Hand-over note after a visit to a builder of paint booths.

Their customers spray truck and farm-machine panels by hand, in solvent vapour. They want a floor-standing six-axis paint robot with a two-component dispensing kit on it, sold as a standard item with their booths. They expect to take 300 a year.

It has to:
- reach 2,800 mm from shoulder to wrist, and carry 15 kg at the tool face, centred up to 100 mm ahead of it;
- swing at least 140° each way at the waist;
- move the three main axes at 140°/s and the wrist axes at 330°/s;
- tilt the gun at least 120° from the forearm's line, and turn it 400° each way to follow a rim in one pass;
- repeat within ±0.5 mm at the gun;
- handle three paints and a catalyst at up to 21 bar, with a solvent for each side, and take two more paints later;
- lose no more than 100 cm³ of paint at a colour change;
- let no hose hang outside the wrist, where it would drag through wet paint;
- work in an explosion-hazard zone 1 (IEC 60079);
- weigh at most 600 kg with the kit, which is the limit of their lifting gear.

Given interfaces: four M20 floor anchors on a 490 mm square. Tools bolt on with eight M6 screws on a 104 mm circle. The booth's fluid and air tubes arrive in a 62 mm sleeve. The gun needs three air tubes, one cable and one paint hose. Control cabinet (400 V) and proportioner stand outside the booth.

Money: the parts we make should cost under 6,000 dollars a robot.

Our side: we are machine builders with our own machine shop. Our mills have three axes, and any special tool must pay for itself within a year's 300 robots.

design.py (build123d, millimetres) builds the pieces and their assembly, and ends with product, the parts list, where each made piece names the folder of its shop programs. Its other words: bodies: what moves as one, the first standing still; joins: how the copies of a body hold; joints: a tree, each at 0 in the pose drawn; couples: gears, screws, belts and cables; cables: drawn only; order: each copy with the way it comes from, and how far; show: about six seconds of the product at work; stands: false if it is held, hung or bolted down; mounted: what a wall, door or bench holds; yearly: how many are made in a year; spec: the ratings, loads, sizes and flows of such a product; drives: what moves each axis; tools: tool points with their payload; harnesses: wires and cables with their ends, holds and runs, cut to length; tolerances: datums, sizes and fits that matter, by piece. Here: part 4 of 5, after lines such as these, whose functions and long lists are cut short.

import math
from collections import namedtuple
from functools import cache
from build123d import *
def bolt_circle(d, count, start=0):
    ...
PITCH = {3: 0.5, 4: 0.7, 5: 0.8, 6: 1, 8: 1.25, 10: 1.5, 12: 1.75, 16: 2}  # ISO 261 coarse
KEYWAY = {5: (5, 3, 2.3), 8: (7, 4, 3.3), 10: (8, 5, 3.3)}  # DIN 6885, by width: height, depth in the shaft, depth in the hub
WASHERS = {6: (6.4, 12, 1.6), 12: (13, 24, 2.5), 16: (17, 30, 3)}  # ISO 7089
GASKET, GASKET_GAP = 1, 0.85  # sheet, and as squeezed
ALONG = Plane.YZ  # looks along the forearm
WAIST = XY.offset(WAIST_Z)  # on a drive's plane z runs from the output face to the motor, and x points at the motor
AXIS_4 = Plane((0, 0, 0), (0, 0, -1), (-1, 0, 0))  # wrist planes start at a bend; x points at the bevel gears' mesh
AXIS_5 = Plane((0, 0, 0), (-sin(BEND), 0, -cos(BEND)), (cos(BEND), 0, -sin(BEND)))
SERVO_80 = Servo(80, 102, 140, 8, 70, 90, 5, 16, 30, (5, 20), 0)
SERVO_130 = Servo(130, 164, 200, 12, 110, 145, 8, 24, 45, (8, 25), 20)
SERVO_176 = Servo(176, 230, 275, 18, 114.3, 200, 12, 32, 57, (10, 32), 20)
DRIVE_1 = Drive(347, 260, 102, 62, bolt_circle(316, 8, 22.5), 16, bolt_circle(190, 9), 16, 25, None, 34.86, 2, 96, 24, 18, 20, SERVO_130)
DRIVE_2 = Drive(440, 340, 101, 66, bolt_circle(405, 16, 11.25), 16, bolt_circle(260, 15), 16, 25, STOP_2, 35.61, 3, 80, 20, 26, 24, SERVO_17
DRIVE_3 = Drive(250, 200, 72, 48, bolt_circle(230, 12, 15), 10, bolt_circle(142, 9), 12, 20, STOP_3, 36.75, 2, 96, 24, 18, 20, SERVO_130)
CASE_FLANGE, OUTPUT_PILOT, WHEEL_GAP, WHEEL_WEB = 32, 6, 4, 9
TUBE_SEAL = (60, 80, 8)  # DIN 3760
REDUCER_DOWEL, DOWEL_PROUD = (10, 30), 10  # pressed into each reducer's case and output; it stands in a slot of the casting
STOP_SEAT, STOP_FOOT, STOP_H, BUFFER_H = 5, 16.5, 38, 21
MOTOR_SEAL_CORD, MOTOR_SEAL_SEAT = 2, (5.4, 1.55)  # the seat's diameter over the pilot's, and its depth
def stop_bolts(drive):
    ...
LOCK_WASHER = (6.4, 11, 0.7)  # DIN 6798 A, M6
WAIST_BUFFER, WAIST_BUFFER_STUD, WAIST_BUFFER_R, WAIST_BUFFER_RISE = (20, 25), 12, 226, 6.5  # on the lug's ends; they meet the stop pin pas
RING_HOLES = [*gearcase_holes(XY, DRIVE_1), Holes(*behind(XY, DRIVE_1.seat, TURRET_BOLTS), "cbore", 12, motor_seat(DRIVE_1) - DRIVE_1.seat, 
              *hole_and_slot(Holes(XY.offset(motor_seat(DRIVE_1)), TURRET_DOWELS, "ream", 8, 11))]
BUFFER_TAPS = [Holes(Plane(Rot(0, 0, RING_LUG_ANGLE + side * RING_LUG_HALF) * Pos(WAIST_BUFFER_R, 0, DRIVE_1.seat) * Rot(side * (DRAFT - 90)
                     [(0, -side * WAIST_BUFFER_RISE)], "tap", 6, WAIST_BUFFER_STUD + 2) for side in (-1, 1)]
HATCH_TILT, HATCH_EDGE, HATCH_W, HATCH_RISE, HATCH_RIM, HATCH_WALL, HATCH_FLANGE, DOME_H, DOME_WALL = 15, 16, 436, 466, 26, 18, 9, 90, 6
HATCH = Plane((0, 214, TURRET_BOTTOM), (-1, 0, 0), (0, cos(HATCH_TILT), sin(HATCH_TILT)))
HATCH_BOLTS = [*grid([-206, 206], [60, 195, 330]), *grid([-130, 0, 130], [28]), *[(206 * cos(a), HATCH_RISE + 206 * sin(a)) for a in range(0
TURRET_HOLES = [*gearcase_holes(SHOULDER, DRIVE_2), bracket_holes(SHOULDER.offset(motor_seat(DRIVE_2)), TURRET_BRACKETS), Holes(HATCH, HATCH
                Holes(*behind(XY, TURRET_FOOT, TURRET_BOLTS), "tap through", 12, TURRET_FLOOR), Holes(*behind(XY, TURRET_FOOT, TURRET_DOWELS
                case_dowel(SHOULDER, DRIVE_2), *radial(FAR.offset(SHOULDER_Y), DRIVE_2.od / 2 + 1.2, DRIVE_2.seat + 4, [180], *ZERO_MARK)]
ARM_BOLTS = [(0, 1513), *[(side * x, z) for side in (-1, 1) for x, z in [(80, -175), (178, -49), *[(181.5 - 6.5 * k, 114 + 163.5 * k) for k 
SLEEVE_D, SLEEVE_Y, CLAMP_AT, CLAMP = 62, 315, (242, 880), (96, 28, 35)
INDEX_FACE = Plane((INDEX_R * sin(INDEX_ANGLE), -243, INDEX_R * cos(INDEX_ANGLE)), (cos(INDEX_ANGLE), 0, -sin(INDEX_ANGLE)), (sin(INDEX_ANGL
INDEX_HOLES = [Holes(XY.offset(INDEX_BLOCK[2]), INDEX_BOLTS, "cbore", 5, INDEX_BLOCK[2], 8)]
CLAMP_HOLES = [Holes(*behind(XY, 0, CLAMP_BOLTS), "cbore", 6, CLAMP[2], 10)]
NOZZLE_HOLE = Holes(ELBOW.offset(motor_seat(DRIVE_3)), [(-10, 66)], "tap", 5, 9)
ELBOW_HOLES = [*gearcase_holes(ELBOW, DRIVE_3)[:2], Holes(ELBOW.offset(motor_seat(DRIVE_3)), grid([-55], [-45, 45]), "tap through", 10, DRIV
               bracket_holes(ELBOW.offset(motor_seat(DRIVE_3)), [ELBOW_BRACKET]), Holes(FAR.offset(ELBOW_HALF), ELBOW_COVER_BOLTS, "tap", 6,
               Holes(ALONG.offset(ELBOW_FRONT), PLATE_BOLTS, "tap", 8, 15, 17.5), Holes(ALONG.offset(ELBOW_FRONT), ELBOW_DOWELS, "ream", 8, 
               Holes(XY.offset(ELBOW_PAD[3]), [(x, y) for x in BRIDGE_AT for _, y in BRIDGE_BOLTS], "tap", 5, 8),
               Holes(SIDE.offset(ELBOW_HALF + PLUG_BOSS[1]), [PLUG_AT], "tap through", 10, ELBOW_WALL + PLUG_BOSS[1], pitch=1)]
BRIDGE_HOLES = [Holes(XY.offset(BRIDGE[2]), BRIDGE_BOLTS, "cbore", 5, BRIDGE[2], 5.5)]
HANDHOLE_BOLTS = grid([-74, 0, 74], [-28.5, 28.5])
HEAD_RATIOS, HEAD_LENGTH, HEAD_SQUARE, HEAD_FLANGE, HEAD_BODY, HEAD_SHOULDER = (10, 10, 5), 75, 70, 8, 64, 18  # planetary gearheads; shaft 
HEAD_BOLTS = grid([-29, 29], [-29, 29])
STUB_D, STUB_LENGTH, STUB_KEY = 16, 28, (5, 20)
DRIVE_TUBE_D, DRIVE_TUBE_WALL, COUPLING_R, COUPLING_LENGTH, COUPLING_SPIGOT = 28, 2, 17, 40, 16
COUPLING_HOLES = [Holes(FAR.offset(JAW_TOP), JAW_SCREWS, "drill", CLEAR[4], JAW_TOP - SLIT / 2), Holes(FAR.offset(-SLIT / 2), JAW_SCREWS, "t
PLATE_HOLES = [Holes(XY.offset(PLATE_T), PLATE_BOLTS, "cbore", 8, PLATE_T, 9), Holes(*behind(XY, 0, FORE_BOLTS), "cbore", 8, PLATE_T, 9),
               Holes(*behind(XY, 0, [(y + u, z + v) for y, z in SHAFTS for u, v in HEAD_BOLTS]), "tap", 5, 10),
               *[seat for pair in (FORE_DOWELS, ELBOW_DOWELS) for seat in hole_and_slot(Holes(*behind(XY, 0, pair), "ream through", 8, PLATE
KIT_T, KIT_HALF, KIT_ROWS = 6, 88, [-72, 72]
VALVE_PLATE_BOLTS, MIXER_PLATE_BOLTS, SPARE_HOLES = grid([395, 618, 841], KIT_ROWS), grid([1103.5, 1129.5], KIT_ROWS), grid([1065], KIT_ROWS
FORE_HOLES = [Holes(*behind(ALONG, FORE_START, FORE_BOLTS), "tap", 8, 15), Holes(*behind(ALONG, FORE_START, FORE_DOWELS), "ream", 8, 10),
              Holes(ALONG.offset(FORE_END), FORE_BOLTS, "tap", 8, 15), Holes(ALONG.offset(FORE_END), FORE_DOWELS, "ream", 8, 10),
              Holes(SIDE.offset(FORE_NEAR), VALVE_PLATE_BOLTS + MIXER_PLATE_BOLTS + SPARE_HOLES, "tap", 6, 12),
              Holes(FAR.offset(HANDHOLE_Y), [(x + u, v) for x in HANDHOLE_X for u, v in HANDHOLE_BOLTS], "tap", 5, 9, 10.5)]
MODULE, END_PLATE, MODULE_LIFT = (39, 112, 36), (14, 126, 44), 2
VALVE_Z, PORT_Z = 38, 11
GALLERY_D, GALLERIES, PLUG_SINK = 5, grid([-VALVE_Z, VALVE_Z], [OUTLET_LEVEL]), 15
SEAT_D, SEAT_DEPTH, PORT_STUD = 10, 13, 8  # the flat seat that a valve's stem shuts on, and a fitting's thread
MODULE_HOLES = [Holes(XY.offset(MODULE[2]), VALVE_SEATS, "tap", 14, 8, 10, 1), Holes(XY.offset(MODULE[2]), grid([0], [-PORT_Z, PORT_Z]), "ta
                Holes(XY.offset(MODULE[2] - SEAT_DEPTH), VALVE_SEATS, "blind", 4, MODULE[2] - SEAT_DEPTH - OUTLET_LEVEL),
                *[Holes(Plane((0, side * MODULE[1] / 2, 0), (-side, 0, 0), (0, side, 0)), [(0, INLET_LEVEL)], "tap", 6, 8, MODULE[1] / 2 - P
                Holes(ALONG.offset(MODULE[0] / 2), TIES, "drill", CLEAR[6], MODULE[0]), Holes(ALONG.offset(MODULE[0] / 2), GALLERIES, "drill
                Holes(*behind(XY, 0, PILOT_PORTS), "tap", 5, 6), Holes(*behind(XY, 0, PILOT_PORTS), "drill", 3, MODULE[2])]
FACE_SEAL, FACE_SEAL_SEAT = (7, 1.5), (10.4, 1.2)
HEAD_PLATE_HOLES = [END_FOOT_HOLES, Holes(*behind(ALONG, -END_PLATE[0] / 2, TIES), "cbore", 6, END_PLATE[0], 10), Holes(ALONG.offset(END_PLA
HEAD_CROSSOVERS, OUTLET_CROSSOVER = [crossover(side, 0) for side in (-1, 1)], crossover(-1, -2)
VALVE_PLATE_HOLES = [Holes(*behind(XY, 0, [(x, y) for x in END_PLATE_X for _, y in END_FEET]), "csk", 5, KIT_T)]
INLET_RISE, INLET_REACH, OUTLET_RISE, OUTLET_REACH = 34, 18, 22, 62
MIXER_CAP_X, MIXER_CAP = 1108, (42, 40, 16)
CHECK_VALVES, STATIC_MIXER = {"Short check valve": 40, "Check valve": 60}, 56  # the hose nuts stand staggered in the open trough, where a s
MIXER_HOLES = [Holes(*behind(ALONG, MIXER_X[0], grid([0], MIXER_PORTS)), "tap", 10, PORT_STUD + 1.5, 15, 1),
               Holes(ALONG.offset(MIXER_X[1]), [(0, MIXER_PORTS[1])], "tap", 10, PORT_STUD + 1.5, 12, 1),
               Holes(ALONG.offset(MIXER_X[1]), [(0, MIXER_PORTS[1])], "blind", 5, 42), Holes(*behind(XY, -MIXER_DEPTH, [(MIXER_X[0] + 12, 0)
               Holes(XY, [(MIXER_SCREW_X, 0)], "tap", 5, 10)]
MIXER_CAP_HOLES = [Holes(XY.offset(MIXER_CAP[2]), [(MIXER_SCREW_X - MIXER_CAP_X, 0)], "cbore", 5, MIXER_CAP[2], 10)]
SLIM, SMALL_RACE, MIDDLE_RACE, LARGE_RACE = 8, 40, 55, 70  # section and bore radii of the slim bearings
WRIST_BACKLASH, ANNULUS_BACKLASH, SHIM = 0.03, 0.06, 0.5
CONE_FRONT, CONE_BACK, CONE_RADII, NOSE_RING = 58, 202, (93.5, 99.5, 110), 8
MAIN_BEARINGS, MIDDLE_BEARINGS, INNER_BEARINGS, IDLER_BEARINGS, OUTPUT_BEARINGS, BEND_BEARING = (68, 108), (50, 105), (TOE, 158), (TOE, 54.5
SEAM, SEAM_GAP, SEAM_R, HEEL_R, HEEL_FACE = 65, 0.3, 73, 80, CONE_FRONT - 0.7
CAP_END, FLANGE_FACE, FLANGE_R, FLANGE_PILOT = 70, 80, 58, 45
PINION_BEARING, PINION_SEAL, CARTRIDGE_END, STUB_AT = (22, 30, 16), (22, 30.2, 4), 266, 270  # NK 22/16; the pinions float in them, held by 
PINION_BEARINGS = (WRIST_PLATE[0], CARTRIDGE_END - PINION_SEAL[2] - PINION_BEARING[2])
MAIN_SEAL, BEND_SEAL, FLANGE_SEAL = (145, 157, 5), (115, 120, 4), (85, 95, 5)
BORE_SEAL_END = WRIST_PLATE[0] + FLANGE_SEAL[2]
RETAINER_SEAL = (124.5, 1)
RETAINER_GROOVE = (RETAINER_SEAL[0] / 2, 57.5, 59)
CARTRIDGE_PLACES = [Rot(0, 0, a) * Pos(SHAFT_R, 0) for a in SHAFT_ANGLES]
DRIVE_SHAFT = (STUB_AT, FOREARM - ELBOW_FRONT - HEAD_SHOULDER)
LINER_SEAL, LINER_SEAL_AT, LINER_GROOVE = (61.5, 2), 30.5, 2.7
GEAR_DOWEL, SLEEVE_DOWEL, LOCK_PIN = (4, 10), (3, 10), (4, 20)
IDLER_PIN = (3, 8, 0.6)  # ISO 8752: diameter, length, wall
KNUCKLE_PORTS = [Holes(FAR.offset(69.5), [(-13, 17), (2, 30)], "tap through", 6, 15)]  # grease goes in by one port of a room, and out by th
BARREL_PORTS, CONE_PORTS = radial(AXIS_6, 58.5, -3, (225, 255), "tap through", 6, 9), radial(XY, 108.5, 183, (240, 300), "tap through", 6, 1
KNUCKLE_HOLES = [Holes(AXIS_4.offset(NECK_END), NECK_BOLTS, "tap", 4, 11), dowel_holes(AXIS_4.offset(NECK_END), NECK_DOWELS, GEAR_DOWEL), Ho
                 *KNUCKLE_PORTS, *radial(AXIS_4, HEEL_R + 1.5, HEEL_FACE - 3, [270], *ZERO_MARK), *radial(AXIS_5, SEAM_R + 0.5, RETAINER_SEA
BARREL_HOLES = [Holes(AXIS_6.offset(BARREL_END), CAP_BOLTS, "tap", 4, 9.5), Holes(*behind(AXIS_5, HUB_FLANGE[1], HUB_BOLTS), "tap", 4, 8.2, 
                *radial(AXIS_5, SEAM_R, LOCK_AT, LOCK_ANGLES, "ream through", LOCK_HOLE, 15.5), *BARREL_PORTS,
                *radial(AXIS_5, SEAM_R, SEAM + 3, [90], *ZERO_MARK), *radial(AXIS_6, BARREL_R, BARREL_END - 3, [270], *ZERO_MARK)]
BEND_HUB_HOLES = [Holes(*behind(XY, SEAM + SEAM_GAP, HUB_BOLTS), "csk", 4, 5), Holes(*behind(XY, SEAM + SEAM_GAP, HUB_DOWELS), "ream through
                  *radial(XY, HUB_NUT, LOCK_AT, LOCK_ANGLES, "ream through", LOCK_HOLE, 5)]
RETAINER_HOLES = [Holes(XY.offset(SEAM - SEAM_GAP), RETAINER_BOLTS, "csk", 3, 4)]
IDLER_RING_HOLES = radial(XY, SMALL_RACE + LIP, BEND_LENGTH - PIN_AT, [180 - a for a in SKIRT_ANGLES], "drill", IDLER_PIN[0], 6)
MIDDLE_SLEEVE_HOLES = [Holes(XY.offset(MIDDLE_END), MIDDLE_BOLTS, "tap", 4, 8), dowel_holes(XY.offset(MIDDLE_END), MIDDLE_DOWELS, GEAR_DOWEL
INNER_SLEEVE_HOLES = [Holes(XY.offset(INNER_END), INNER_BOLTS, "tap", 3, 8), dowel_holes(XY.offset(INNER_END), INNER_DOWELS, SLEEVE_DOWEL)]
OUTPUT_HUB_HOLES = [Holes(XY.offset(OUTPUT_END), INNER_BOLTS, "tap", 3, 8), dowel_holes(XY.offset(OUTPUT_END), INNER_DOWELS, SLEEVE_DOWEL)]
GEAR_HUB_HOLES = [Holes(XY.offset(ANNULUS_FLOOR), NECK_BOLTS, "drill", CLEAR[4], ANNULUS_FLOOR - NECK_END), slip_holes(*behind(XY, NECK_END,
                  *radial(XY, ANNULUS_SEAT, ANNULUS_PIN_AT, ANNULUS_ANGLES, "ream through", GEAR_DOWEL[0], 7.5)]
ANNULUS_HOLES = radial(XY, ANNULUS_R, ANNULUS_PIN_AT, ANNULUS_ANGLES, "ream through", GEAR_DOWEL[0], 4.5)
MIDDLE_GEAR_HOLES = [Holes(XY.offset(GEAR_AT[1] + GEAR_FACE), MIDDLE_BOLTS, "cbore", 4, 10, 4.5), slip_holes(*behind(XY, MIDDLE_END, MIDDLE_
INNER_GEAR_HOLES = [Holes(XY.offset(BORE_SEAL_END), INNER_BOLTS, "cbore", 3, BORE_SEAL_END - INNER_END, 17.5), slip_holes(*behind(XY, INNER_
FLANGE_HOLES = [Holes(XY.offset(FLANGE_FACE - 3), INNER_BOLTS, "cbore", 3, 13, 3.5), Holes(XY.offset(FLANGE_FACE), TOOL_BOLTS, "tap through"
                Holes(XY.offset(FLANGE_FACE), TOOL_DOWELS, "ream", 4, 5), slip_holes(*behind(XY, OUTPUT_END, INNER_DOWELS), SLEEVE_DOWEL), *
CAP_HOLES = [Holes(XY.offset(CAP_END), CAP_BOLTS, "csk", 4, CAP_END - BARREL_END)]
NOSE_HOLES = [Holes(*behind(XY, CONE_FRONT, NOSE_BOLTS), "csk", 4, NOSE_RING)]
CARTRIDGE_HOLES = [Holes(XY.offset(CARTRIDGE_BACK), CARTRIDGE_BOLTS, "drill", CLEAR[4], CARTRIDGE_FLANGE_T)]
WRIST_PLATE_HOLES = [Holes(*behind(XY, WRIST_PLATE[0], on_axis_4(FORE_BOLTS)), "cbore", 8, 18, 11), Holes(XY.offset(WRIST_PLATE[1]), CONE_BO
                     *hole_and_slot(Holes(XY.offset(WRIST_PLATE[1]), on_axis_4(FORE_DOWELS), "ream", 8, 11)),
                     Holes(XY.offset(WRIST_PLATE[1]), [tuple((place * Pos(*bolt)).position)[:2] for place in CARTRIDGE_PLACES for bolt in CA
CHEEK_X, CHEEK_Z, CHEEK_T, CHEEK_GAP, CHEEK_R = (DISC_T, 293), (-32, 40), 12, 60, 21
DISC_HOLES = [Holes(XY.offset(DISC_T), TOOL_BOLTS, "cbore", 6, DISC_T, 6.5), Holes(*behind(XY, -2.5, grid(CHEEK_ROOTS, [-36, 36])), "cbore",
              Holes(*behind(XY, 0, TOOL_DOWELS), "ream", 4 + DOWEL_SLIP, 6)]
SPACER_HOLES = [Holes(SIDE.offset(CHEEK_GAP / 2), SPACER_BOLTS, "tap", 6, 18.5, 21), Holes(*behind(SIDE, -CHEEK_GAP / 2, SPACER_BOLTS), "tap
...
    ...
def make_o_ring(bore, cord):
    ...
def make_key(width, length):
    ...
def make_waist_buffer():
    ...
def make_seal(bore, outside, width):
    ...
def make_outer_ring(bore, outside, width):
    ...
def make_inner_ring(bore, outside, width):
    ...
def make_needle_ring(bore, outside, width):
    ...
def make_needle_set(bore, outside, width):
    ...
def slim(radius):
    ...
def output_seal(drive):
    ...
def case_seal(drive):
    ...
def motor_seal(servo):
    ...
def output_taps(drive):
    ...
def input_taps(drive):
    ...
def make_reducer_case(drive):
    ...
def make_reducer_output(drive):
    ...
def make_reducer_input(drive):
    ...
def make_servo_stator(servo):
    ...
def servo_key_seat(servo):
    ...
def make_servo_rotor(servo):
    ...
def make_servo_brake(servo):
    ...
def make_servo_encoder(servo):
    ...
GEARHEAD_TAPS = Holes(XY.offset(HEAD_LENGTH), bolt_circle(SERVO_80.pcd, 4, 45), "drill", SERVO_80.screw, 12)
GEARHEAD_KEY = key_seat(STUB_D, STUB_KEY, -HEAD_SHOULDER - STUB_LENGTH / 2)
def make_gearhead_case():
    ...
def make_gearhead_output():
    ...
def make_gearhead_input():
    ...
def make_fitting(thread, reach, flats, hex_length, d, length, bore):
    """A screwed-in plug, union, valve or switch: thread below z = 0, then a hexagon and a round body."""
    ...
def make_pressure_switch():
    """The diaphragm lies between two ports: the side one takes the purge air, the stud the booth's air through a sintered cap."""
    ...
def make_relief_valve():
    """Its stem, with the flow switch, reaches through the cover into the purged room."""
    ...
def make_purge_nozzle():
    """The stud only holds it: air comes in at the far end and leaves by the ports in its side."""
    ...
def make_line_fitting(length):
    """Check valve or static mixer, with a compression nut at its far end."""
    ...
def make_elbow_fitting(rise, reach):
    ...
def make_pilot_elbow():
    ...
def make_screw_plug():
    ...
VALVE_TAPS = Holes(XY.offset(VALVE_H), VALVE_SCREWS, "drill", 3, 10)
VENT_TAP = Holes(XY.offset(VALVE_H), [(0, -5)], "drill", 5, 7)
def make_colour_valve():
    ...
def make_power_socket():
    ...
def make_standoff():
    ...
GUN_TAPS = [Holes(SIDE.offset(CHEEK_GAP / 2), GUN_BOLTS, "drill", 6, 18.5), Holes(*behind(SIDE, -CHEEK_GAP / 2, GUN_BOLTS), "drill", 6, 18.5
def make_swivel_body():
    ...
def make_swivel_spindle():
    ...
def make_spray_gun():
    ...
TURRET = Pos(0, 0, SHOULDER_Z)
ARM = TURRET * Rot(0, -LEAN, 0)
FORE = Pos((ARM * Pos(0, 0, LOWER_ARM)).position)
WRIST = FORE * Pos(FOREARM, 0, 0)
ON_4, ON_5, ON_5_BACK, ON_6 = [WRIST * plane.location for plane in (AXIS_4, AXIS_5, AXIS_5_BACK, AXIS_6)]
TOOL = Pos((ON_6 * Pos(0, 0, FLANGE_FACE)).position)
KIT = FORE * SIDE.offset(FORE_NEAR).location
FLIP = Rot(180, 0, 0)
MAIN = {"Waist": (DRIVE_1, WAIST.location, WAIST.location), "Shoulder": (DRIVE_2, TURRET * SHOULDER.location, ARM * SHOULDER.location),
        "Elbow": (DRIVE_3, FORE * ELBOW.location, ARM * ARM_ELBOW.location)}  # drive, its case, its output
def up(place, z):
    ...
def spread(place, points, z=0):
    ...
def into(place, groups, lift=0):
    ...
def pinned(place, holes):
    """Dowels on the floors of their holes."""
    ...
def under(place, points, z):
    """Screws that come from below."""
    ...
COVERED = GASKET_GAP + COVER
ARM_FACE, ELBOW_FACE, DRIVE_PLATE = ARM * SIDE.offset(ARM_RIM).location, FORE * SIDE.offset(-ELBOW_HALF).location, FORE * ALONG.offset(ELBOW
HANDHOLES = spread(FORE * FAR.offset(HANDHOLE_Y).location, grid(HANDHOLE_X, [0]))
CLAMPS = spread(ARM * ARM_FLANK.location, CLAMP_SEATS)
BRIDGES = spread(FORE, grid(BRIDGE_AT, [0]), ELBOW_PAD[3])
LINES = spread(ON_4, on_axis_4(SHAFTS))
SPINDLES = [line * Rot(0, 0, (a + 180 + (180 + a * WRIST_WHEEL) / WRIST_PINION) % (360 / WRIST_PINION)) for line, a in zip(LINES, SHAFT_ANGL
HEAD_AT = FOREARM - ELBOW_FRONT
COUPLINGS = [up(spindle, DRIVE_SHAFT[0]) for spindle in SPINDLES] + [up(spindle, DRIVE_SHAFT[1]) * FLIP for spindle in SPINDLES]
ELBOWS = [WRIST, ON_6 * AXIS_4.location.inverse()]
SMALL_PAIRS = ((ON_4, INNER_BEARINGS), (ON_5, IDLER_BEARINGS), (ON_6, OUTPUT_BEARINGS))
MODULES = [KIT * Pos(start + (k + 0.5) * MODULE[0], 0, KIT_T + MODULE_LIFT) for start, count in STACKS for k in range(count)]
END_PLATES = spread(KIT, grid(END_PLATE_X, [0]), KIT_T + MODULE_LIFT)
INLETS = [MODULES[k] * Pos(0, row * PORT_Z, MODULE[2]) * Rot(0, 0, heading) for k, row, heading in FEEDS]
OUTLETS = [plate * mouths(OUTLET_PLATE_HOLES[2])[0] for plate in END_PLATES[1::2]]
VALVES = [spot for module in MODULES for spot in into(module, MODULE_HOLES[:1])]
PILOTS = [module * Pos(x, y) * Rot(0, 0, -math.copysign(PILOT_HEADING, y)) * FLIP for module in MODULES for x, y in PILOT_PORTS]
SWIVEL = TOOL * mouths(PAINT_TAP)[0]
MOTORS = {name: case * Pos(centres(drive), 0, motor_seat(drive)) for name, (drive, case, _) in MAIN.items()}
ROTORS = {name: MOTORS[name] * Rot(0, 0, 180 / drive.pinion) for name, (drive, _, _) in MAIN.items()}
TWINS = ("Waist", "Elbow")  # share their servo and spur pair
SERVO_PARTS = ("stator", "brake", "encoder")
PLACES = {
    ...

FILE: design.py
    **{f"Main servo {part}": [MOTORS[name] for name in TWINS] for part in SERVO_PARTS}, "Main servo rotor": [ROTORS[name] for name in TWINS],
    "Main servo key": [ROTORS[name] * servo_key_seat(SERVO_130).location for name in TWINS],
    "Main servo screw": [spot for name in TWINS for spot in spread(MOTORS[name], bolt_circle(SERVO_130.pcd, 4, 45), SERVO_130.flange)],
    **{f"Shoulder servo {part}": [MOTORS["Shoulder"]] for part in SERVO_PARTS}, "Shoulder servo rotor": [ROTORS["Shoulder"]],
    "Shoulder servo key": [ROTORS["Shoulder"] * servo_key_seat(SERVO_176).location],
    "Shoulder servo screw": spread(MOTORS["Shoulder"], bolt_circle(SERVO_176.pcd, 4, 45), SERVO_176.flange),
    "Screw plug": into(WAIST.location, RING_HOLES[2:3]) + into(TURRET, TURRET_HOLES[2:3]) + into(FORE, [ELBOW_HOLES[2], ELBOW_HOLES[-1]]),
    "Main servo seal": [up(MOTORS[name], -MOTOR_SEAL_SEAT[1] / 2) for name in TWINS], "Shoulder servo seal": [up(MOTORS["Shoulder"], -MOTOR_SEAL_SEAT[1] / 2)],
    **{f"{name} stop": [up(case, CASE_FLANGE) * FLIP] for name, (drive, case, _) in MAIN.items() if drive.stop},
    **{f"{name} stop screw": under(case, stop_bolts(drive), CASE_FLANGE - STOP_SEAT) for name, (drive, case, _) in MAIN.items() if drive.stop},
    **{f"{name} buffer": [case * Rot(0, 0, side * (drive.stop.meet + drive.stop.lug)) * Pos(sum(track_radii(drive)) / 2, 0, CASE_FLANGE - STOP_FOOT) * FLIP for side in (-1, 1)]
       for name, (drive, case, _) in MAIN.items() if drive.stop},
    "Waist buffer": into(WAIST.location, BUFFER_TAPS),
    # turret
    "Turret ring": [WAIST.location], "Turret": [TURRET], "Turret screw": into(WAIST.location, RING_HOLES[3:4]),
    "Dowel": pinned(TURRET, TURRET_HOLES[6]) + into(FORE, [ELBOW_HOLES[6], FORE_HOLES[1], FORE_HOLES[3]], -10),
    "Turret gasket": [TURRET * HATCH.location], "Turret cover": [up(TURRET * HATCH.location, GASKET_GAP)],
    "Turret cover screw": spread(TURRET * HATCH.location, HATCH_BOLTS, GASKET_GAP + HATCH_FLANGE),
    # lower arm
    "Lower arm": [ARM], "Arm gasket": [ARM_FACE], "Arm cover": [up(ARM_FACE, GASKET_GAP)], "Arm cover screw": spread(ARM_FACE, ARM_BOLTS, COVERED + 1),
    "Rating plate": [up(ARM_FACE, COVERED + 1)], "Index block": [ARM * INDEX_FACE.location], "Index block screw": into(ARM * INDEX_FACE.location, INDEX_HOLES),
    "Sleeve clamp": CLAMPS + [up(clamp, 2 * CLAMP[2]) * FLIP for clamp in CLAMPS],
    "Sleeve clamp screw": [spot for clamp in CLAMPS for spot in into(up(clamp, 2 * CLAMP[2]) * FLIP, CLAMP_HOLES)],
    # elbow
    "Elbow housing": [FORE], "Elbow gasket": [up(ELBOW_FACE, -GASKET)], "Elbow cover": [up(ELBOW_FACE, -COVERED)], "Elbow cover screw": into(FORE, ELBOW_HOLES[4:5], COVERED),
    "Purge nozzle": into(FORE, [NOZZLE_HOLE]), "Hose bridge": BRIDGES, "Hose bridge screw": [spot for bridge in BRIDGES for spot in into(bridge, BRIDGE_HOLES)],
    "Drive plate": [DRIVE_PLATE], "Drive plate screw": into(DRIVE_PLATE, PLATE_HOLES[:1]),
    **{f"Gearhead {part}": [up(line, HEAD_AT) for line in LINES[:2]] for part in ("case", "input")}, "Gearhead output": [up(spindle, HEAD_AT) for spindle in SPINDLES[:2]],
    **{f"Fast gearhead {part}": [up(line, HEAD_AT) for line in LINES[2:]] for part in ("case", "input")}, "Fast gearhead output": [up(spindle, HEAD_AT) for spindle in SPINDLES[2:]],
    "Gearhead screw": [spot for line in LINES for spot in spread(line, HEAD_BOLTS, HEAD_AT + HEAD_FLANGE)],
    **{f"Wrist servo {part}": [up(line, HEAD_AT + HEAD_LENGTH) for line in LINES] for part in (*SERVO_PARTS, "rotor")},
    "Wrist servo screw": [spot for line in LINES for spot in into(up(line, HEAD_AT), [GEARHEAD_TAPS], SERVO_80.flange)],
    # forearm
    "Forearm": [FORE], "Forearm screw": into(DRIVE_PLATE, PLATE_HOLES[1:2]) + into(ON_4, WRIST_PLATE_HOLES[:1]),
    "Handhole gasket": HANDHOLES, "Handhole cover": [up(face, GASKET_GAP) for face in HANDHOLES],
    "Handhole screw": [spot for face in HANDHOLES for spot in spread(face, HANDHOLE_BOLTS, COVERED)],
    "Drive tube": [up(spindle, DRIVE_SHAFT[0] + COUPLING_LENGTH) for spindle in SPINDLES],
    "Shaft coupling": COUPLINGS, "Coupling screw": [spot for coupling in COUPLINGS for spot in into(coupling, COUPLING_HOLES[:1])],
    "Shaft key": [spindle * key_seat(STUB_D, STUB_KEY, STUB_AT + STUB_LENGTH / 2).location for spindle in SPINDLES] + [up(spindle, HEAD_AT) * GEARHEAD_KEY.location for spindle in SPINDLES]
    + [up(line, HEAD_AT + HEAD_LENGTH) * servo_key_seat(SERVO_80).location for line in LINES],
    # wrist
    **{name: [ON_4] for name in ("Wrist plate", "Wrist cone", "Nose ring", "Main spacer", "Middle spacer", "Gear spacer", "Wear ring", "Gear hub", "Internal gear",
                                 "Middle sleeve", "Middle gear", "Inner sleeve", "Inner gear", "Sleeve liner")},
    **{name: [ON_5] for name in ("Bend gear", "Bend retainer", "Bend hub", "Idler gear", "Idler liner")}, "Idler ring gear": [ON_5_BACK],
    **{name: [ON_6] for name in ("Output gear", "Bearing cap", "Tool flange", "Output liner")},
    "First wrist housing": [WRIST], "Second wrist housing": [WRIST],
    "Long pinion": SPINDLES[:1], "Medium pinion": SPINDLES[1:2], "Short pinion": SPINDLES[2:], "Pinion seal": [up(line, CARTRIDGE_END) * FLIP for line in LINES],
    "Pinion cartridge": [ON_4 * place for place in CARTRIDGE_PLACES], "Cartridge screw": [spot for place in CARTRIDGE_PLACES for spot in into(ON_4 * place, CARTRIDGE_HOLES)],
    **{f"Pinion bearing {part}": [up(line, z) for line in LINES for z in PINION_BEARINGS] for part in ("outer", "rollers")},
    **{f"Main bearing {ring}": [up(ON_4, z) for z in MAIN_BEARINGS] for ring in ("outer", "inner")},
    **{f"Middle bearing {ring}": [up(ON_4, z) for z in MIDDLE_BEARINGS] for ring in ("outer", "inner")},
    **{f"Bend bearing {ring}": [up(ON_5, BEND_BEARING)] for ring in ("outer", "inner")},
    **{f"Small bearing {ring}": [up(axis, z) for axis, pair in SMALL_PAIRS for z in pair] for ring in ("outer", "inner")},
    "Main seal": [up(ON_4, CONE_FRONT)], "Bend seal": [up(ON_5, SEAM - 1.5) * FLIP], "Flange seal": [up(ON_6, CAP_END) * FLIP],
    "Bore seal": [up(ON_4, BORE_SEAL_END) * FLIP], "Retainer seal": [up(ON_5, sum(RETAINER_GROOVE[1:]) / 2)],
    "Liner elbow": ELBOWS, "Liner seal": [up(elbow * axis.location, LINER_SEAL_AT) for elbow in ELBOWS for axis in (AXIS_4, AXIS_5)],
    "Small shim": [up(axis, z) for axis, (front, rear) in SMALL_PAIRS for z in (front - SHIM, rear + SLIM)], "Large shim": [up(ON_4, MIDDLE_BEARINGS[0] - SHIM), up(ON_5, BEND_BEARING - SHIM)],
    "Grease plug": into(ON_4, CONE_PORTS, -1.5) + into(WRIST, KNUCKLE_PORTS, -2.5) + into(WRIST, BARREL_PORTS, -1.5),
    "Cone screw": into(ON_4, WRIST_PLATE_HOLES[1:2]), "Nose ring screw": into(ON_4, NOSE_HOLES), "Internal gear screw": into(ON_4, GEAR_HUB_HOLES[:1]),
    "Middle gear screw": into(ON_4, MIDDLE_GEAR_HOLES[:1]), "Inner gear screw": into(ON_4, INNER_GEAR_HOLES[:1]), "Bearing cap screw": into(ON_6, CAP_HOLES),
    "Tool flange screw": into(ON_6, FLANGE_HOLES[:1]), "Tool dowel": pinned(ON_6, FLANGE_HOLES[2]),
    "Retainer screw": into(ON_5, RETAINER_HOLES), "Bend hub screw": into(ON_5, BEND_HUB_HOLES[:1]), "Lock pin": into(WRIST, BARREL_HOLES[3:6], -LOCK_PIN[1] - 4),
    "Gear dowel": into(ON_4, ANNULUS_HOLES, -GEAR_DOWEL[1] - 0.2) + pinned(WRIST, KNUCKLE_HOLES[1]) + pinned(WRIST, BARREL_HOLES[2]) + pinned(ON_4, MIDDLE_SLEEVE_HOLES[1]),
    "Sleeve dowel": pinned(ON_4, INNER_SLEEVE_HOLES[1]) + pinned(ON_6, OUTPUT_HUB_HOLES[1]),
    "Idler pin": into(ON_5_BACK, IDLER_RING_HOLES, -8.2),
    # dispensing kit
    "Valve plate": [KIT], "Mixer plate": [KIT], "Plate screw": spread(KIT, VALVE_PLATE_BOLTS + MIXER_PLATE_BOLTS, KIT_T),
    "Valve manifold": MODULES, "Stack head plate": END_PLATES[::2], "Stack outlet plate": END_PLATES[1::2], "Stack foot screw": into(KIT, VALVE_PLATE_HOLES),
    "Long tie screw": into(END_PLATES[0], HEAD_PLATE_HOLES[1:2]), "Short tie screw": into(END_PLATES[2], HEAD_PLATE_HOLES[1:2]),
    "Manifold seal": [spot for seats, size in ((MODULES, MODULE), (END_PLATES[::2], END_PLATE)) for seat in seats for spot in spread(seat * ALONG.location, GALLERIES, (size[0] - FACE_SEAL_SEAT[1]) / 2)],
    "Gallery plug": [spot for module in MODULES for spot in into(module, MODULE_HOLES[3:5])]
    + [spot for plate, ways in zip(END_PLATES, 2 * [HEAD_CROSSOVERS, [OUTLET_CROSSOVER]]) for holes in ways for spot in into(plate, holes[1:])] + into(KIT, MIXER_HOLES[3:4]),
    "Colour valve": VALVES, "Valve screw": [spot for valve in VALVES for spot in into(valve, [VALVE_TAPS])], "Valve vent": [into(valve, [VENT_TAP])[0] for valve in VALVES],
    "Pilot elbow": PILOTS, "Inlet elbow": INLETS, "Port cap": [module * Pos(0, PORT_Z, MODULE[2]) for module in MODULES[:2]], "Outlet elbow": OUTLETS,
    "Mix manifold": [KIT], "Mixer clamp": [KIT * Pos(MIXER_CAP_X, 0, KIT_T)], "Mixer screw": into(KIT * Pos(MIXER_CAP_X, 0, KIT_T), MIXER_CAP_HOLES),

    **{name: [spot] for name, spot in zip(CHECK_VALVES, into(KIT, MIXER_HOLES[:1]))}, "Static mixer": into(KIT, MIXER_HOLES[1:2]),
    "Bracket disc": [up(ON_6, FLANGE_FACE)], "Bracket disc screw": into(up(ON_6, FLANGE_FACE), DISC_HOLES[:1]), "Cheek root screw": into(up(ON_6, FLANGE_FACE), DISC_HOLES[1:2]),
    "Bracket cheek": [TOOL * Pos(0, side * (CHEEK_GAP + CHEEK_T) / 2) for side in (-1, 1)], "Bracket spacer": [TOOL], "Spray gun": [TOOL],
    "Paint swivel body": [SWIVEL], "Paint swivel spindle": [SWIVEL],
    "Cheek washer": into(TOOL, SPACER_HOLES + GUN_TAPS, CHEEK_T), "Cheek screw": into(TOOL, SPACER_HOLES + GUN_TAPS, CHEEK_T + WASHERS[6][2]),
}
SCREWS = {
    "Bottom cover screw": ("ISO4762", 6, 20), "Connector plate screw": ("ISO4762", 5, 16), "Power socket screw": ("ISO4762", 4, 10), "Earth screw": ("ISO4762", 6, 8),
    "Service cover screw": ("ISO7380", 6, 20), "Board screw": ("ISO4762", 3, 6), "Cable bracket screw": ("ISO4762", 5, 10), "Shoulder stop screw": ("ISO4762", 16, 70), "Elbow stop screw": ("ISO4762", 10, 40),
    "Waist case screw": ("ISO4762", 16, 60), "Waist output screw": ("ISO4762", 16, 55), "Shoulder case screw": ("ISO4762", 16, 65), "Shoulder output screw": ("ISO4762", 16, 55),
    "Elbow case screw": ("ISO4762", 10, 35), "Elbow output screw": ("ISO4762", 12, 45), "Wheel screw": ("ISO4762", 8, 20), "Pinion set screw": ("ISO4026", 6, 8),
    "Main servo screw": ("ISO4762", 8, 30), "Shoulder servo screw": ("ISO4762", 12, 40), "Turret screw": ("ISO4762", 12, 90), "Turret cover screw": ("ISO4762", 6, 20),
    "Arm cover screw": ("ISO10642", 6, 16), "Index block screw": ("ISO4762", 5, 12), "Sleeve clamp screw": ("ISO4762", 6, 70), "Elbow cover screw": ("ISO7380", 6, 16),
    "Hose bridge screw": ("ISO4762", 5, 10), "Drive plate screw": ("ISO4762", 8, 20), "Gearhead screw": ("ISO4762", 5, 16), "Wrist servo screw": ("ISO4762", 5, 16),
    "Forearm screw": ("ISO4762", 8, 20), "Handhole screw": ("ISO7380", 5, 12), "Cone screw": ("ISO4762", 5, 16), "Nose ring screw": ("ISO10642", 4, 16),
    "Internal gear screw": ("ISO4762", 4, 25), "Middle gear screw": ("ISO4762", 4, 12), "Inner gear screw": ("ISO4762", 3, 16), "Bearing cap screw": ("ISO10642", 4, 16),
    "Tool flange screw": ("ISO4762", 3, 16), "Retainer screw": ("ISO10642", 3, 10), "Bend hub screw": ("ISO10642", 4, 12), "Coupling screw": ("ISO4762", 4, 12),
    "Cartridge screw": ("ISO4762", 4, 16), "Grease plug": ("ISO4026", 6, 6), "Plate screw": ("ISO7380", 6, 16),
    "Stack foot screw": ("ISO10642", 5, 12), "Long tie screw": ("ISO4762", 6, 130), "Short tie screw": ("ISO4762", 6, 50), "Gallery plug": ("ISO4026", 6, 6),
    "Valve screw": ("ISO4762", 3, 8), "Mixer screw": ("ISO4762", 5, 20), "Bracket disc screw": ("ISO4762", 6, 12), "Cheek root screw": ("ISO4762", 5, 20), "Cheek screw": ("ISO4762", 6, 30),
}


def placed(name, shape):
    return [Solid(shape.solid().wrapped.Moved(place.wrapped)) for place in PLACES[name]]


def screws(name):
    return placed(name, make_screw(*SCREWS[name]))


if __name__ == "__main__":
    assembly = Compound(children=[
        *placed("Base", make_base()),  # Base
        *placed("Stop pin", make_stop_pin()),  # Stop pin
        *placed("Bottom gasket", make_bottom_gasket()),  # Bottom gasket
        *placed("Bottom cover", make_bottom_cover()),  # Bottom cover
        *screws("Bottom cover screw"),  # Bottom cover screw
        *placed("Connector gasket", make_connector_gasket()),  # Connector gasket
        *placed("Connector plate", make_connector_plate()),  # Connector plate
        *screws("Connector plate screw"),  # Connector plate screw
        *placed("Power socket", make_power_socket()),  # Power socket
        *screws("Power socket screw"),  # Power socket screw
        *placed("Signal socket", make_fitting(20, 14, 25, 4, 23, 16, 0)),  # Signal socket
        *placed("Purge union", make_fitting(14, 18, 17, 5, 14, 14, 4)),  # Purge union
        *placed("Earth lock washer", make_ring(*LOCK_WASHER)),  # Earth lock washer
        *screws("Earth screw"),  # Earth screw
        *placed("Service gasket", make_service_gasket()),  # Service gasket
        *placed("Service cover", make_service_cover()),  # Service cover
        *screws("Service cover screw"),  # Service cover screw
        *placed("Standoff", make_standoff()),  # Standoff
        *placed("Encoder board", make_encoder_board()),  # Encoder board
        *screws("Board screw"),  # Board screw
        *placed("Pressure switch", make_pressure_switch()),  # Pressure switch
        *placed("Relief valve", make_relief_valve()),  # Relief valve
        *placed("Cable bracket", make_cable_bracket()),  # Cable bracket
        *screws("Cable bracket screw"),  # Cable bracket screw
        *placed("Waist reducer case", make_reducer_case(DRIVE_1)),  # Waist reducer case
        *placed("Waist reducer output", make_reducer_output(DRIVE_1)),  # Waist reducer output
        *placed("Waist reducer input", make_reducer_input(DRIVE_1)),  # Waist reducer input
        *placed("Shoulder reducer case", make_reducer_case(DRIVE_2)),  # Shoulder reducer case
        *placed("Shoulder reducer output", make_reducer_output(DRIVE_2)),  # Shoulder reducer output
        *placed("Shoulder reducer input", make_reducer_input(DRIVE_2)),  # Shoulder reducer input
        *placed("Elbow reducer case", make_reducer_case(DRIVE_3)),  # Elbow reducer case
        *placed("Elbow reducer output", make_reducer_output(DRIVE_3)),  # Elbow reducer output
        *placed("Elbow reducer input", make_reducer_input(DRIVE_3)),  # Elbow reducer input
        *screws("Waist case screw"),  # Waist case screw
        *screws("Shoulder case screw"),  # Shoulder case screw
        *screws("Elbow case screw"),  # Elbow case screw
        *screws("Waist output screw"),  # Waist output screw
        *screws("Shoulder output screw"),  # Shoulder output screw
        *screws("Elbow output screw"),  # Elbow output screw
        *placed("Waist output washer", make_ring(*WASHERS[DRIVE_1.out_m])),  # Waist output washer
        *placed("Shoulder output washer", make_ring(*WASHERS[DRIVE_2.out_m])),  # Shoulder output washer
        *placed("Elbow output washer", make_ring(*WASHERS[DRIVE_3.out_m])),  # Elbow output washer
        *placed("Reducer dowel", make_pin(*REDUCER_DOWEL)),  # Reducer dowel
        *placed("Waist output seal", make_o_ring(*output_seal(DRIVE_1))),  # Waist output seal
        *placed("Shoulder output seal", make_o_ring(*output_seal(DRIVE_2))),  # Shoulder output seal
        *placed("Elbow output seal", make_o_ring(*output_seal(DRIVE_3))),  # Elbow output seal
        *placed("Waist case seal", make_o_ring(*case_seal(DRIVE_1))),  # Waist case seal
        *placed("Shoulder case seal", make_o_ring(*case_seal(DRIVE_2))),  # Shoulder case seal
        *placed("Elbow case seal", make_o_ring(*case_seal(DRIVE_3))),  # Elbow case seal
        *placed("Cable tube", make_cable_tube()),  # Cable tube
        *placed("Tube seal", make_seal(*TUBE_SEAL)),  # Tube seal
        *placed("Centre wheel", make_centre_wheel()),  # Centre wheel
        *placed("Shoulder wheel", make_shoulder_wheel()),  # Shoulder wheel
        *screws("Wheel screw"),  # Wheel screw
        *placed("Motor pinion", make_motor_pinion()),  # Motor pinion
        *placed("Shoulder pinion", make_shoulder_pinion()),  # Shoulder pinion
        *screws("Pinion set screw"),  # Pinion set screw
        *placed("Main servo stator", make_servo_stator(SERVO_130)),  # Main servo stator
        *placed("Main servo brake", make_servo_brake(SERVO_130)),  # Main servo brake
        *placed("Main servo encoder", make_servo_encoder(SERVO_130)),  # Main servo encoder
        *placed("Main servo rotor", make_servo_rotor(SERVO_130)),  # Main servo rotor
        *placed("Main servo key", make_key(*SERVO_130.key)),  # Main servo key
        *screws("Main servo screw"),  # Main servo screw
        *placed("Shoulder servo stator", make_servo_stator(SERVO_176)),  # Shoulder servo stator
        *placed("Shoulder servo brake", make_servo_brake(SERVO_176)),  # Shoulder servo brake
        *placed("Shoulder servo encoder", make_servo_encoder(SERVO_176)),  # Shoulder servo encoder
        *placed("Shoulder servo rotor", make_servo_rotor(SERVO_176)),  # Shoulder servo rotor
        *placed("Shoulder servo key", make_key(*SERVO_176.key)),  # Shoulder servo key
        *screws("Shoulder servo screw"),  # Shoulder servo screw
        *placed("Screw plug", make_screw_plug()),  # Screw plug
        *placed("Main servo seal", make_o_ring(*motor_seal(SERVO_130))),  # Main servo seal
        *placed("Shoulder servo seal", make_o_ring(*motor_seal(SERVO_176))),  # Shoulder servo seal
        *placed("Shoulder stop", make_shoulder_stop()),  # Shoulder stop
        *placed("Elbow stop", make_elbow_stop()),  # Elbow stop
        *screws("Shoulder stop screw"),  # Shoulder stop screw
        *screws("Elbow stop screw"),  # Elbow stop screw
        *placed("Waist buffer", make_waist_buffer()),  # Waist buffer
        *placed("Shoulder buffer", make_shoulder_buffer()),  # Shoulder buffer
        *placed("Elbow buffer", make_elbow_buffer()),  # Elbow buffer
        *placed("Turret ring", make_turret_ring()),  # Turret ring
        *placed("Turret", make_turret()),  # Turret
        *screws("Turret screw"),  # Turret screw
        *placed("Dowel", make_pin(8, 20)),  # Dowel
        *placed("Turret gasket", make_turret_gasket()),  # Turret gasket
        *placed("Turret cover", make_turret_cover()),  # Turret cover
        *screws("Turret cover screw"),  # Turret cover screw
        *placed("Lower arm", make_lower_arm()),  # Lower arm
        *placed("Arm gasket", make_arm_gasket()),  # Arm gasket
        *placed("Arm cover", make_arm_cover()),  # Arm cover
        *screws("Arm cover screw"),  # Arm cover screw
        *placed("Rating plate", make_rating_plate()),  # Rating plate
        *placed("Index block", make_index_block()),  # Index block
        *screws("Index block screw"),  # Index block screw
        *placed("Sleeve clamp", make_sleeve_clamp()),  # Sleeve clamp
        *screws("Sleeve clamp screw"),  # Sleeve clamp screw
        *placed("Elbow housing", make_elbow_housing()),  # Elbow housing
        *placed("Elbow gasket", make_elbow_gasket()),  # Elbow gasket
        *placed("Elbow cover", make_elbow_cover()),  # Elbow cover
        *screws("Elbow cover screw"),  # Elbow cover screw
        *placed("Purge nozzle", make_purge_nozzle()),  # Purge nozzle
        *placed("Hose bridge", make_hose_bridge()),  # Hose bridge
        *screws("Hose bridge screw"),  # Hose bridge screw
        *placed("Drive plate", make_drive_plate()),  # Drive plate
        *screws("Drive plate screw"),  # Drive plate screw
        *placed("Gearhead case", make_gearhead_case()),  # Gearhead case
        *placed("Gearhead input", make_gearhead_input()),  # Gearhead input
        *placed("Gearhead output", make_gearhead_output()),  # Gearhead output
        *placed("Fast gearhead case", make_gearhead_case()),  # Fast gearhead case
        *placed("Fast gearhead input", make_gearhead_input()),  # Fast gearhead input
        *placed("Fast gearhead output", make_gearhead_output()),  # Fast gearhead output
        *screws("Gearhead screw"),  # Gearhead screw
        *placed("Wrist servo stator", make_servo_stator(SERVO_80)),  # Wrist servo stator
        *placed("Wrist servo brake", make_servo_brake(SERVO_80)),  # Wrist servo brake
        *placed("Wrist servo encoder", make_servo_encoder(SERVO_80)),  # Wrist servo encoder
        *placed("Wrist servo rotor", make_servo_rotor(SERVO_80)),  # Wrist servo rotor
        *screws("Wrist servo screw"),  # Wrist servo screw
        *placed("Forearm", make_forearm()),  # Forearm
        *screws("Forearm screw"),  # Forearm screw
        *placed("Handhole gasket", make_handhole_gasket()),  # Handhole gasket
        *placed("Handhole cover", make_handhole_cover()),  # Handhole cover
        *screws("Handhole screw"),  # Handhole screw
        *placed("Drive tube", make_drive_tube()),  # Drive tube
        *placed("Shaft coupling", make_shaft_coupling()),  # Shaft coupling
        *screws("Coupling screw"),  # Coupling screw
        *placed("Shaft key", make_key(*STUB_KEY)),  # Shaft key
        *placed("Wrist plate", make_wrist_plate()),  # Wrist plate
        *placed("Wrist cone", make_wrist_cone()),  # Wrist cone
        *placed("Nose ring", make_nose_ring()),  # Nose ring
        *placed("Main spacer", make_main_spacer()),  # Main spacer
        *placed("Middle spacer", make_middle_spacer()),  # Middle spacer
        *placed("Gear spacer", make_gear_spacer()),  # Gear spacer
        *placed("Wear ring", make_wear_ring()),  # Wear ring
        *placed("Small shim", make_small_shim()),  # Small shim
        *placed("Large shim", make_large_shim()),  # Large shim
        *placed("Gear hub", make_gear_hub()),  # Gear hub
        *placed("Internal gear", make_internal_gear()),  # Internal gear
        *placed("Middle sleeve", make_middle_sleeve()),  # Middle sleeve
        *placed("Middle gear", make_middle_gear()),  # Middle gear
        *placed("Inner sleeve", make_inner_sleeve()),  # Inner sleeve
        *placed("Inner gear", make_inner_gear()),  # Inner gear
        *placed("Sleeve liner", make_sleeve_liner()),  # Sleeve liner
        *placed("Bend gear", make_bend_gear()),  # Bend gear
        *placed("Bend retainer", make_bend_retainer()),  # Bend retainer
        *placed("Bend hub", make_bend_hub()),  # Bend hub
        *placed("Idler gear", make_idler_gear()),  # Idler gear
        *placed("Idler liner", make_idler_liner()),  # Idler liner
        *placed("Idler ring gear", make_idler_ring_gear()),  # Idler ring gear
        *placed("Output gear", make_output_gear()),  # Output gear
        *placed("Bearing cap", make_bearing_cap()),  # Bearing cap
        *placed("Tool flange", make_tool_flange()),  # Tool flange
        *placed("Output liner", make_output_liner()),  # Output liner
        *placed("Liner elbow", make_liner_elbow()),  # Liner elbow
        *placed("Liner seal", make_o_ring(*LINER_SEAL)),  # Liner seal
        *placed("First wrist housing", make_first_wrist_housing()),  # First wrist housing
        *placed("Second wrist housing", make_second_wrist_housing()),  # Second wrist housing
        *placed("Long pinion", make_long_pinion()),  # Long pinion
        *placed("Medium pinion", make_medium_pinion()),  # Medium pinion
        *placed("Short pinion", make_short_pinion()),  # Short pinion
        *placed("Pinion cartridge", make_pinion_cartridge()),  # Pinion cartridge
        *screws("Cartridge screw"),  # Cartridge screw
        *placed("Pinion seal", make_seal(*PINION_SEAL)),  # Pinion seal
        *placed("Pinion bearing outer", make_needle_ring(*PINION_BEARING)),  # Pinion bearing outer
        *placed("Pinion bearing rollers", make_needle_set(*PINION_BEARING)),  # Pinion bearing rollers
        *placed("Main bearing outer", make_outer_ring(*slim(LARGE_RACE))),  # Main bearing outer
        *placed("Main bearing inner", make_inner_ring(*slim(LARGE_RACE))),  # Main bearing inner
        *placed("Middle bearing outer", make_outer_ring(*slim(MIDDLE_RACE))),  # Middle bearing outer
        *placed("Middle bearing inner", make_inner_ring(*slim(MIDDLE_RACE))),  # Middle bearing inner
        *placed("Bend bearing outer", make_outer_ring(*slim(MIDDLE_RACE))),  # Bend bearing outer
        *placed("Bend bearing inner", make_inner_ring(*slim(MIDDLE_RACE))),  # Bend bearing inner
        *placed("Small bearing outer", make_outer_ring(*slim(SMALL_RACE))),  # Small bearing outer
        *placed("Small bearing inner", make_inner_ring(*slim(SMALL_RACE))),  # Small bearing inner
        *placed("Main seal", make_seal(*MAIN_SEAL)),  # Main seal
        *placed("Bend seal", make_seal(*BEND_SEAL)),  # Bend seal
        *placed("Flange seal", make_seal(*FLANGE_SEAL)),  # Flange seal
        *placed("Bore seal", make_seal(*FLANGE_SEAL)),  # Bore seal
        *placed("Retainer seal", make_o_ring(*RETAINER_SEAL)),  # Retainer seal
        *screws("Grease plug"),  # Grease plug
        *screws("Cone screw"),  # Cone screw
        *screws("Nose ring screw"),  # Nose ring screw
        *screws("Internal gear screw"),  # Internal gear screw
        *screws("Middle gear screw"),  # Middle gear screw
        *screws("Inner gear screw"),  # Inner gear screw
        *screws("Bearing cap screw"),  # Bearing cap screw
        *screws("Tool flange screw"),  # Tool flange screw
        *placed("Tool dowel", make_pin(4, 10)),  # Tool dowel
        *screws("Retainer screw"),  # Retainer screw
        *screws("Bend hub screw"),  # Bend hub screw
        *placed("Lock pin", make_pin(*LOCK_PIN)),  # Lock pin
        *placed("Gear dowel", make_pin(*GEAR_DOWEL)),  # Gear dowel
        *placed("Sleeve dowel", make_pin(*SLEEVE_DOWEL)),  # Sleeve dowel
        *placed("Idler pin", make_spring_pin(*IDLER_PIN)),  # Idler pin
        *placed("Valve plate", make_valve_plate()),  # Valve plate
        *placed("Mixer plate", make_mixer_plate()),  # Mixer plate
        *screws("Plate screw"),  # Plate screw
        *placed("Valve manifold", make_valve_manifold()),  # Valve manifold
        *placed("Stack head plate", make_stack_head_plate()),  # Stack head plate
        *placed("Stack outlet plate", make_stack_outlet_plate()),  # Stack outlet plate
        *screws("Stack foot screw"),  # Stack foot screw
        *screws("Long tie screw"),  # Long tie screw
        *screws("Short tie screw"),  # Short tie screw
        *placed("Manifold seal", make_o_ring(*FACE_SEAL)),  # Manifold seal
        *screws("Gallery plug"),  # Gallery plug
        *placed("Colour valve", make_colour_valve()),  # Colour valve
        *screws("Valve screw"),  # Valve screw
        *placed("Valve vent", make_fitting(5, 4, 9, 6, 8, 12, 3)),  # Valve vent
        *placed("Pilot elbow", make_pilot_elbow()),  # Pilot elbow
        *placed("Inlet elbow", make_elbow_fitting(INLET_RISE, INLET_REACH)),  # Inlet elbow
        *placed("Port cap", make_fitting(10, PORT_STUD, 13, 7, 12, 20, 0)),  # Port cap
        *placed("Outlet elbow", make_elbow_fitting(OUTLET_RISE, OUTLET_REACH)),  # Outlet elbow
        *placed("Mix manifold", make_mix_manifold()),  # Mix manifold
        *placed("Mixer clamp", make_mixer_clamp()),  # Mixer clamp
        *screws("Mixer screw"),  # Mixer screw
        *placed("Short check valve", make_line_fitting(CHECK_VALVES["Short check valve"])),  # Short check valve
        *placed("Check valve", make_line_fitting(CHECK_VALVES["Check valve"])),  # Check valve
        *placed("Static mixer", make_line_fitting(STATIC_MIXER)),  # Static mixer
        *placed("Bracket disc", make_bracket_disc()),  # Bracket disc
        *screws("Bracket disc screw"),  # Bracket disc screw
        *screws("Cheek root screw"),  # Cheek root screw
        *placed("Bracket cheek", make_bracket_cheek()),  # Bracket cheek
        *placed("Bracket spacer", make_bracket_spacer()),  # Bracket spacer
        *placed("Spray gun", make_spray_gun()),  # Spray gun
        *placed("Paint swivel body", make_swivel_body()),  # Paint swivel body
        *placed("Paint swivel spindle", make_swivel_spindle()),  # Paint swivel spindle
        *placed("Cheek washer", make_ring(*WASHERS[6])),  # Cheek washer
        *screws("Cheek screw"),  # Cheek screw
    ])

# ======== Product
CAST, MACHINED, STEEL = "#b4b2ae aluminium", "aluminium", "steel"
MADE = [
    ("aluminium A356", CAST, "Base", "Turret ring", "Turret", "Turret cover", "Lower arm", "Elbow housing", "Forearm", "First wrist housing", "Second wrist housing"),
    ("aluminium 6061-T6", CAST, "Drive plate", "Wrist plate", "Wrist cone", "Nose ring", "Hose bridge"),
    ("aluminium 6061-T6", MACHINED, "Cable tube", "Main spacer", "Middle spacer", "Gear spacer", "Mixer clamp"),
    ("aluminium 5052-H32", CAST, "Arm cover", "Elbow cover", "Handhole cover", "Bottom cover", "Service cover", "Connector plate"),
    ("aluminium 6061-T6", "#303032 anodised aluminium", "Valve plate", "Mixer plate", "Index block", "Sleeve clamp"),
    ("aluminium 6061-T6", "#dcdccb paint", "Bracket disc"),
    ("alloy steel 42CrMo4", STEEL, "Centre wheel", "Shoulder wheel", "Motor pinion", "Shoulder pinion", "Internal gear", "Middle gear", "Inner gear",
     "Middle sleeve", "Inner sleeve", "Bend gear", "Idler gear", "Idler ring gear", "Output gear", "Bend hub", "Wear ring"),
    ("case-hardening steel 16MnCr5", STEEL, "Long pinion", "Medium pinion", "Short pinion"),
    ("steel C45", STEEL, "Pinion cartridge", "Gear hub"),
    ("steel C45", "blackened steel", "Bend retainer"),
    ("steel DC01", STEEL, "Small shim", "Large shim"),
    ("steel C45", "zinc steel", "Shoulder stop", "Elbow stop"),
    ("structural steel S355", STEEL, "Drive tube", "Shaft coupling"),
    ("galvanised steel DX51D", "zinc steel", "Cable bracket"),
    ("stainless steel 303", "stainless steel", "Bearing cap", "Tool flange", "Stack head plate", "Stack outlet plate", "Mix manifold"),
    ("stainless steel 303", "blackened steel", "Valve manifold"),
    ("stainless steel 420", "stainless steel", "Stop pin"),
    ("brass C260", "brass", "Rating plate"),
    ("acetal (POM)", "#dcdccb plastic", "Bracket cheek", "Bracket spacer"),
    ("PTFE", "white plastic", "Sleeve liner", "Idler liner", "Output liner"),
    ("PA12", "white plastic", "Liner elbow"),
    ("TPU", "#8c8a86 rubber", "Shoulder buffer", "Elbow buffer"),
    ("rubber FKM", "black rubber", "Arm gasket", "Turret gasket", "Elbow gasket", "Handhole gasket", "Bottom gasket", "Service gasket", "Connector gasket"),
    ("FR4", "green", "Encoder board"),
]


def xyz(place, point=(0, 0, 0)):
    return [round(v, 3) for v in (place * Pos(*point)).position]


def way(place, direction=(0, 0, 1)):
    return [round(v, 6) for v in (place * Pos(*direction)).position - place.position]


def tapped(*groups):
    return [{"male": False, "d": holes.d, "pitch": holes.pitch or PITCH[holes.d], "from": xyz(mouth), "to": xyz(mouth, (0, 0, -holes.depth))} for holes in groups for mouth in mouths(holes)]


def stud(d, pitch, length):
    return [{"male": True, "d": d, "pitch": pitch, "from": [0, 0, 0], "to": [0, 0, -length]}]


def bought(name, grams, finish=STEEL, material="steel", threads=()):
    return {"bought": name, "grams": grams, "finish": finish, "material": material, **({"threads": threads} if threads else {})}


REDUCERS = {"Waist": ("hollow cycloidal reducer size 200C, 34.86:1, 1960 N m, with main bearings and lip seal", (16800, 34500, 4300)),
            "Shoulder": ("hollow cycloidal reducer size 320C, 35.61:1, 3136 N m, with main bearings and lip seal", (21300, 54700, 3500)),
            "Elbow": ("hollow cycloidal reducer size 100C, 36.75:1, 980 N m, with main bearings and lip seal", (4600, 12400, 2500))}
SERVOS = {"Main servo": ("AC servo motor 130, 400 V 3 kW, 9.8 N m, 5000 rpm, with oil seal, 24 V brake and safety-rated absolute encoder", 12500),
          "Shoulder servo": ("AC servo motor 176, 400 V 5.5 kW, 28 N m, 4000 rpm, with oil seal, 24 V brake and safety-rated absolute encoder", 29000),
          "Wrist servo": ("AC servo motor 80, 400 V 750 W, 2.39 N m, 5000 rpm, with 24 V brake and absolute encoder", 3100)}
BEARINGS = {"Main bearing": ("thin section bearing 140 x 156 x 8, angular, sealed", 160), "Middle bearing": ("thin section bearing 110 x 126 x 8, angular, sealed", 128),
            "Small bearing": ("thin section bearing 80 x 96 x 8, four-point, sealed", 94), "Bend bearing": ("slim crossed roller bearing 110 x 126 x 8, sealed", 150)}
STAINLESS = ("stainless steel", "stainless steel")
# Screws over M6 and those in the wrist's drive are of class 12.9, the others of A2-70. All but the earth screws are set in anaerobic
# locker, which also seals the gallery plugs and each thread that goes through the wall of a grease room or a purged room.
# The bare faces of turret ring, drive plate and wrist plate are laid in flange sealant. Locker, sealant and grease are no pieces
DRIVE_SCREWS = ("Internal gear screw", "Middle gear screw", "Inner gear screw", "Tool flange screw", "Retainer screw", "Bend hub screw", "Coupling screw", "Pinion set screw", "Cartridge screw")
PIECES = {
    **{name: {"folder": name.lower().replace(" ", "_"), "material": material, "finish": finish} for material, finish, *names in MADE for name in names},
    **{name: {"bought": "%s M%dx%d" % size, "finish": "blackened steel" if size[1] > 6 or name in DRIVE_SCREWS else "stainless steel"} for name, size in SCREWS.items()},
    **{f"{name} reducer {part}": bought(text, grams, threads=taps and tapped(taps(MAIN[name][0]))) for name, (text, masses) in REDUCERS.items()
       for part, grams, taps in zip(("case", "output", "input"), masses, (None, output_taps, input_taps))},
    **{f"{name} {part}": bought(text, share * grams, finish) for name, (text, grams) in SERVOS.items()
       for part, share, finish in (("stator", 0.58, "black paint"), ("rotor", 0.22, STEEL), ("brake", 0.16, "dark grey paint"), ("encoder", 0.04, "#b02020 plastic"))},
    **{f"{name} {ring}": bought(text, grams / 2, "ground steel", "bearing steel") for name, (text, grams) in BEARINGS.items() for ring in ("outer", "inner")},
    **{f"Pinion bearing {part}": bought("needle roller bearing NK 22/16, 22 x 30 x 16", grams, "ground steel", "bearing steel") for part, grams in (("outer", 22), ("rollers", 8))},
    **{f"{name} {part}": bought(f"planetary gearbox size 70, {ratio}:1, 40 N m, 3 arcmin", grams, threads=taps) for name, ratio in (("Gearhead", HEAD_RATIOS[0]), ("Fast gearhead", HEAD_RATIOS[2]))
       for part, grams, taps in (("case", 950, tapped(GEARHEAD_TAPS)), ("output", 450, ()), ("input", 100, ()))},
    **{f"{name} {part} seal": {"bought": "ORING %dx%d" % size(drive)} for name, (drive, _, _) in MAIN.items() for part, size in (("output", output_seal), ("case", case_seal))},
    **{f"{name} seal": {"bought": "ORING %dx%d" % motor_seal(servo)} for name, servo in (("Main servo", SERVO_130), ("Shoulder servo", SERVO_176))},
    "Manifold seal": {"bought": "ORING %gx%g" % FACE_SEAL},  # of FFKM, for paint, catalyst and solvent
    "Tube seal": bought("rotary shaft seal DIN 3760 A %d x %d x %d, FKM" % TUBE_SEAL, 40, "black rubber", "rubber FKM"),
    **{name: bought("rotary shaft seal %d x %d x %d, FKM, machined to order" % size, grams, "black rubber", "rubber FKM")
       for name, size, grams in (("Main seal", MAIN_SEAL, 18), ("Bend seal", BEND_SEAL, 5), ("Flange seal", FLANGE_SEAL, 9), ("Bore seal", FLANGE_SEAL, 9))},
    "Pinion seal": bought("sealing ring for needle bearings G 22 x 30 x 4, FKM", 2, "black rubber", "rubber FKM"),
    "Liner seal": {"bought": "ORING %gx%g" % LINER_SEAL}, "Retainer seal": {"bought": "ORING %gx%g" % RETAINER_SEAL},
    **{f"{name} output washer": {"bought": f"ISO7089 M{drive.out_m}"} for name, (drive, _, _) in MAIN.items()},  # hardened, 300 HV
    **{name: {"bought": "ISO2338 %dx%d" % size} for name, size in (("Reducer dowel", REDUCER_DOWEL), ("Gear dowel", GEAR_DOWEL), ("Sleeve dowel", SLEEVE_DOWEL))},
    "Lock pin": bought("dowel pin with extraction thread, 4 m6 x 20, hardened", 2, "ground steel"),
    "Waist buffer": bought("polyurethane stop buffer 20 x 25, 95 Shore A, stud M6", 16, "#8c8a86 rubber", "TPU", stud(6, 1, WAIST_BUFFER_STUD)),
    **{name: bought(f"parallel key DIN6885 A {width} x {KEYWAY[width][0]} x {length}, steel C45", grams)
       for name, (width, length), grams in (("Main servo key", SERVO_130.key, 10), ("Shoulder servo key", SERVO_176.key, 19), ("Shaft key", STUB_KEY, 4))},
    "Dowel": {"bought": "ISO2338 8x20"}, "Tool dowel": {"bought": "ISO2338 4x10"}, "Cheek washer": {"bought": "ISO7089 M6"},
    "Idler pin": {**bought("slotted spring pin ISO 8752 3 x 8, heavy duty, 6.32 kN", 0.26, "oiled spring steel", "spring steel"), "flexible": True},
    "Earth lock washer": bought("serrated lock washer DIN6798 A 6.4", 0.3, "zinc steel", "spring steel"),
    "Screw plug": bought("screw plug DIN908 M10x1, steel, hexagon socket 5", 7, "zinc steel", threads=stud(10, 1, 8)),
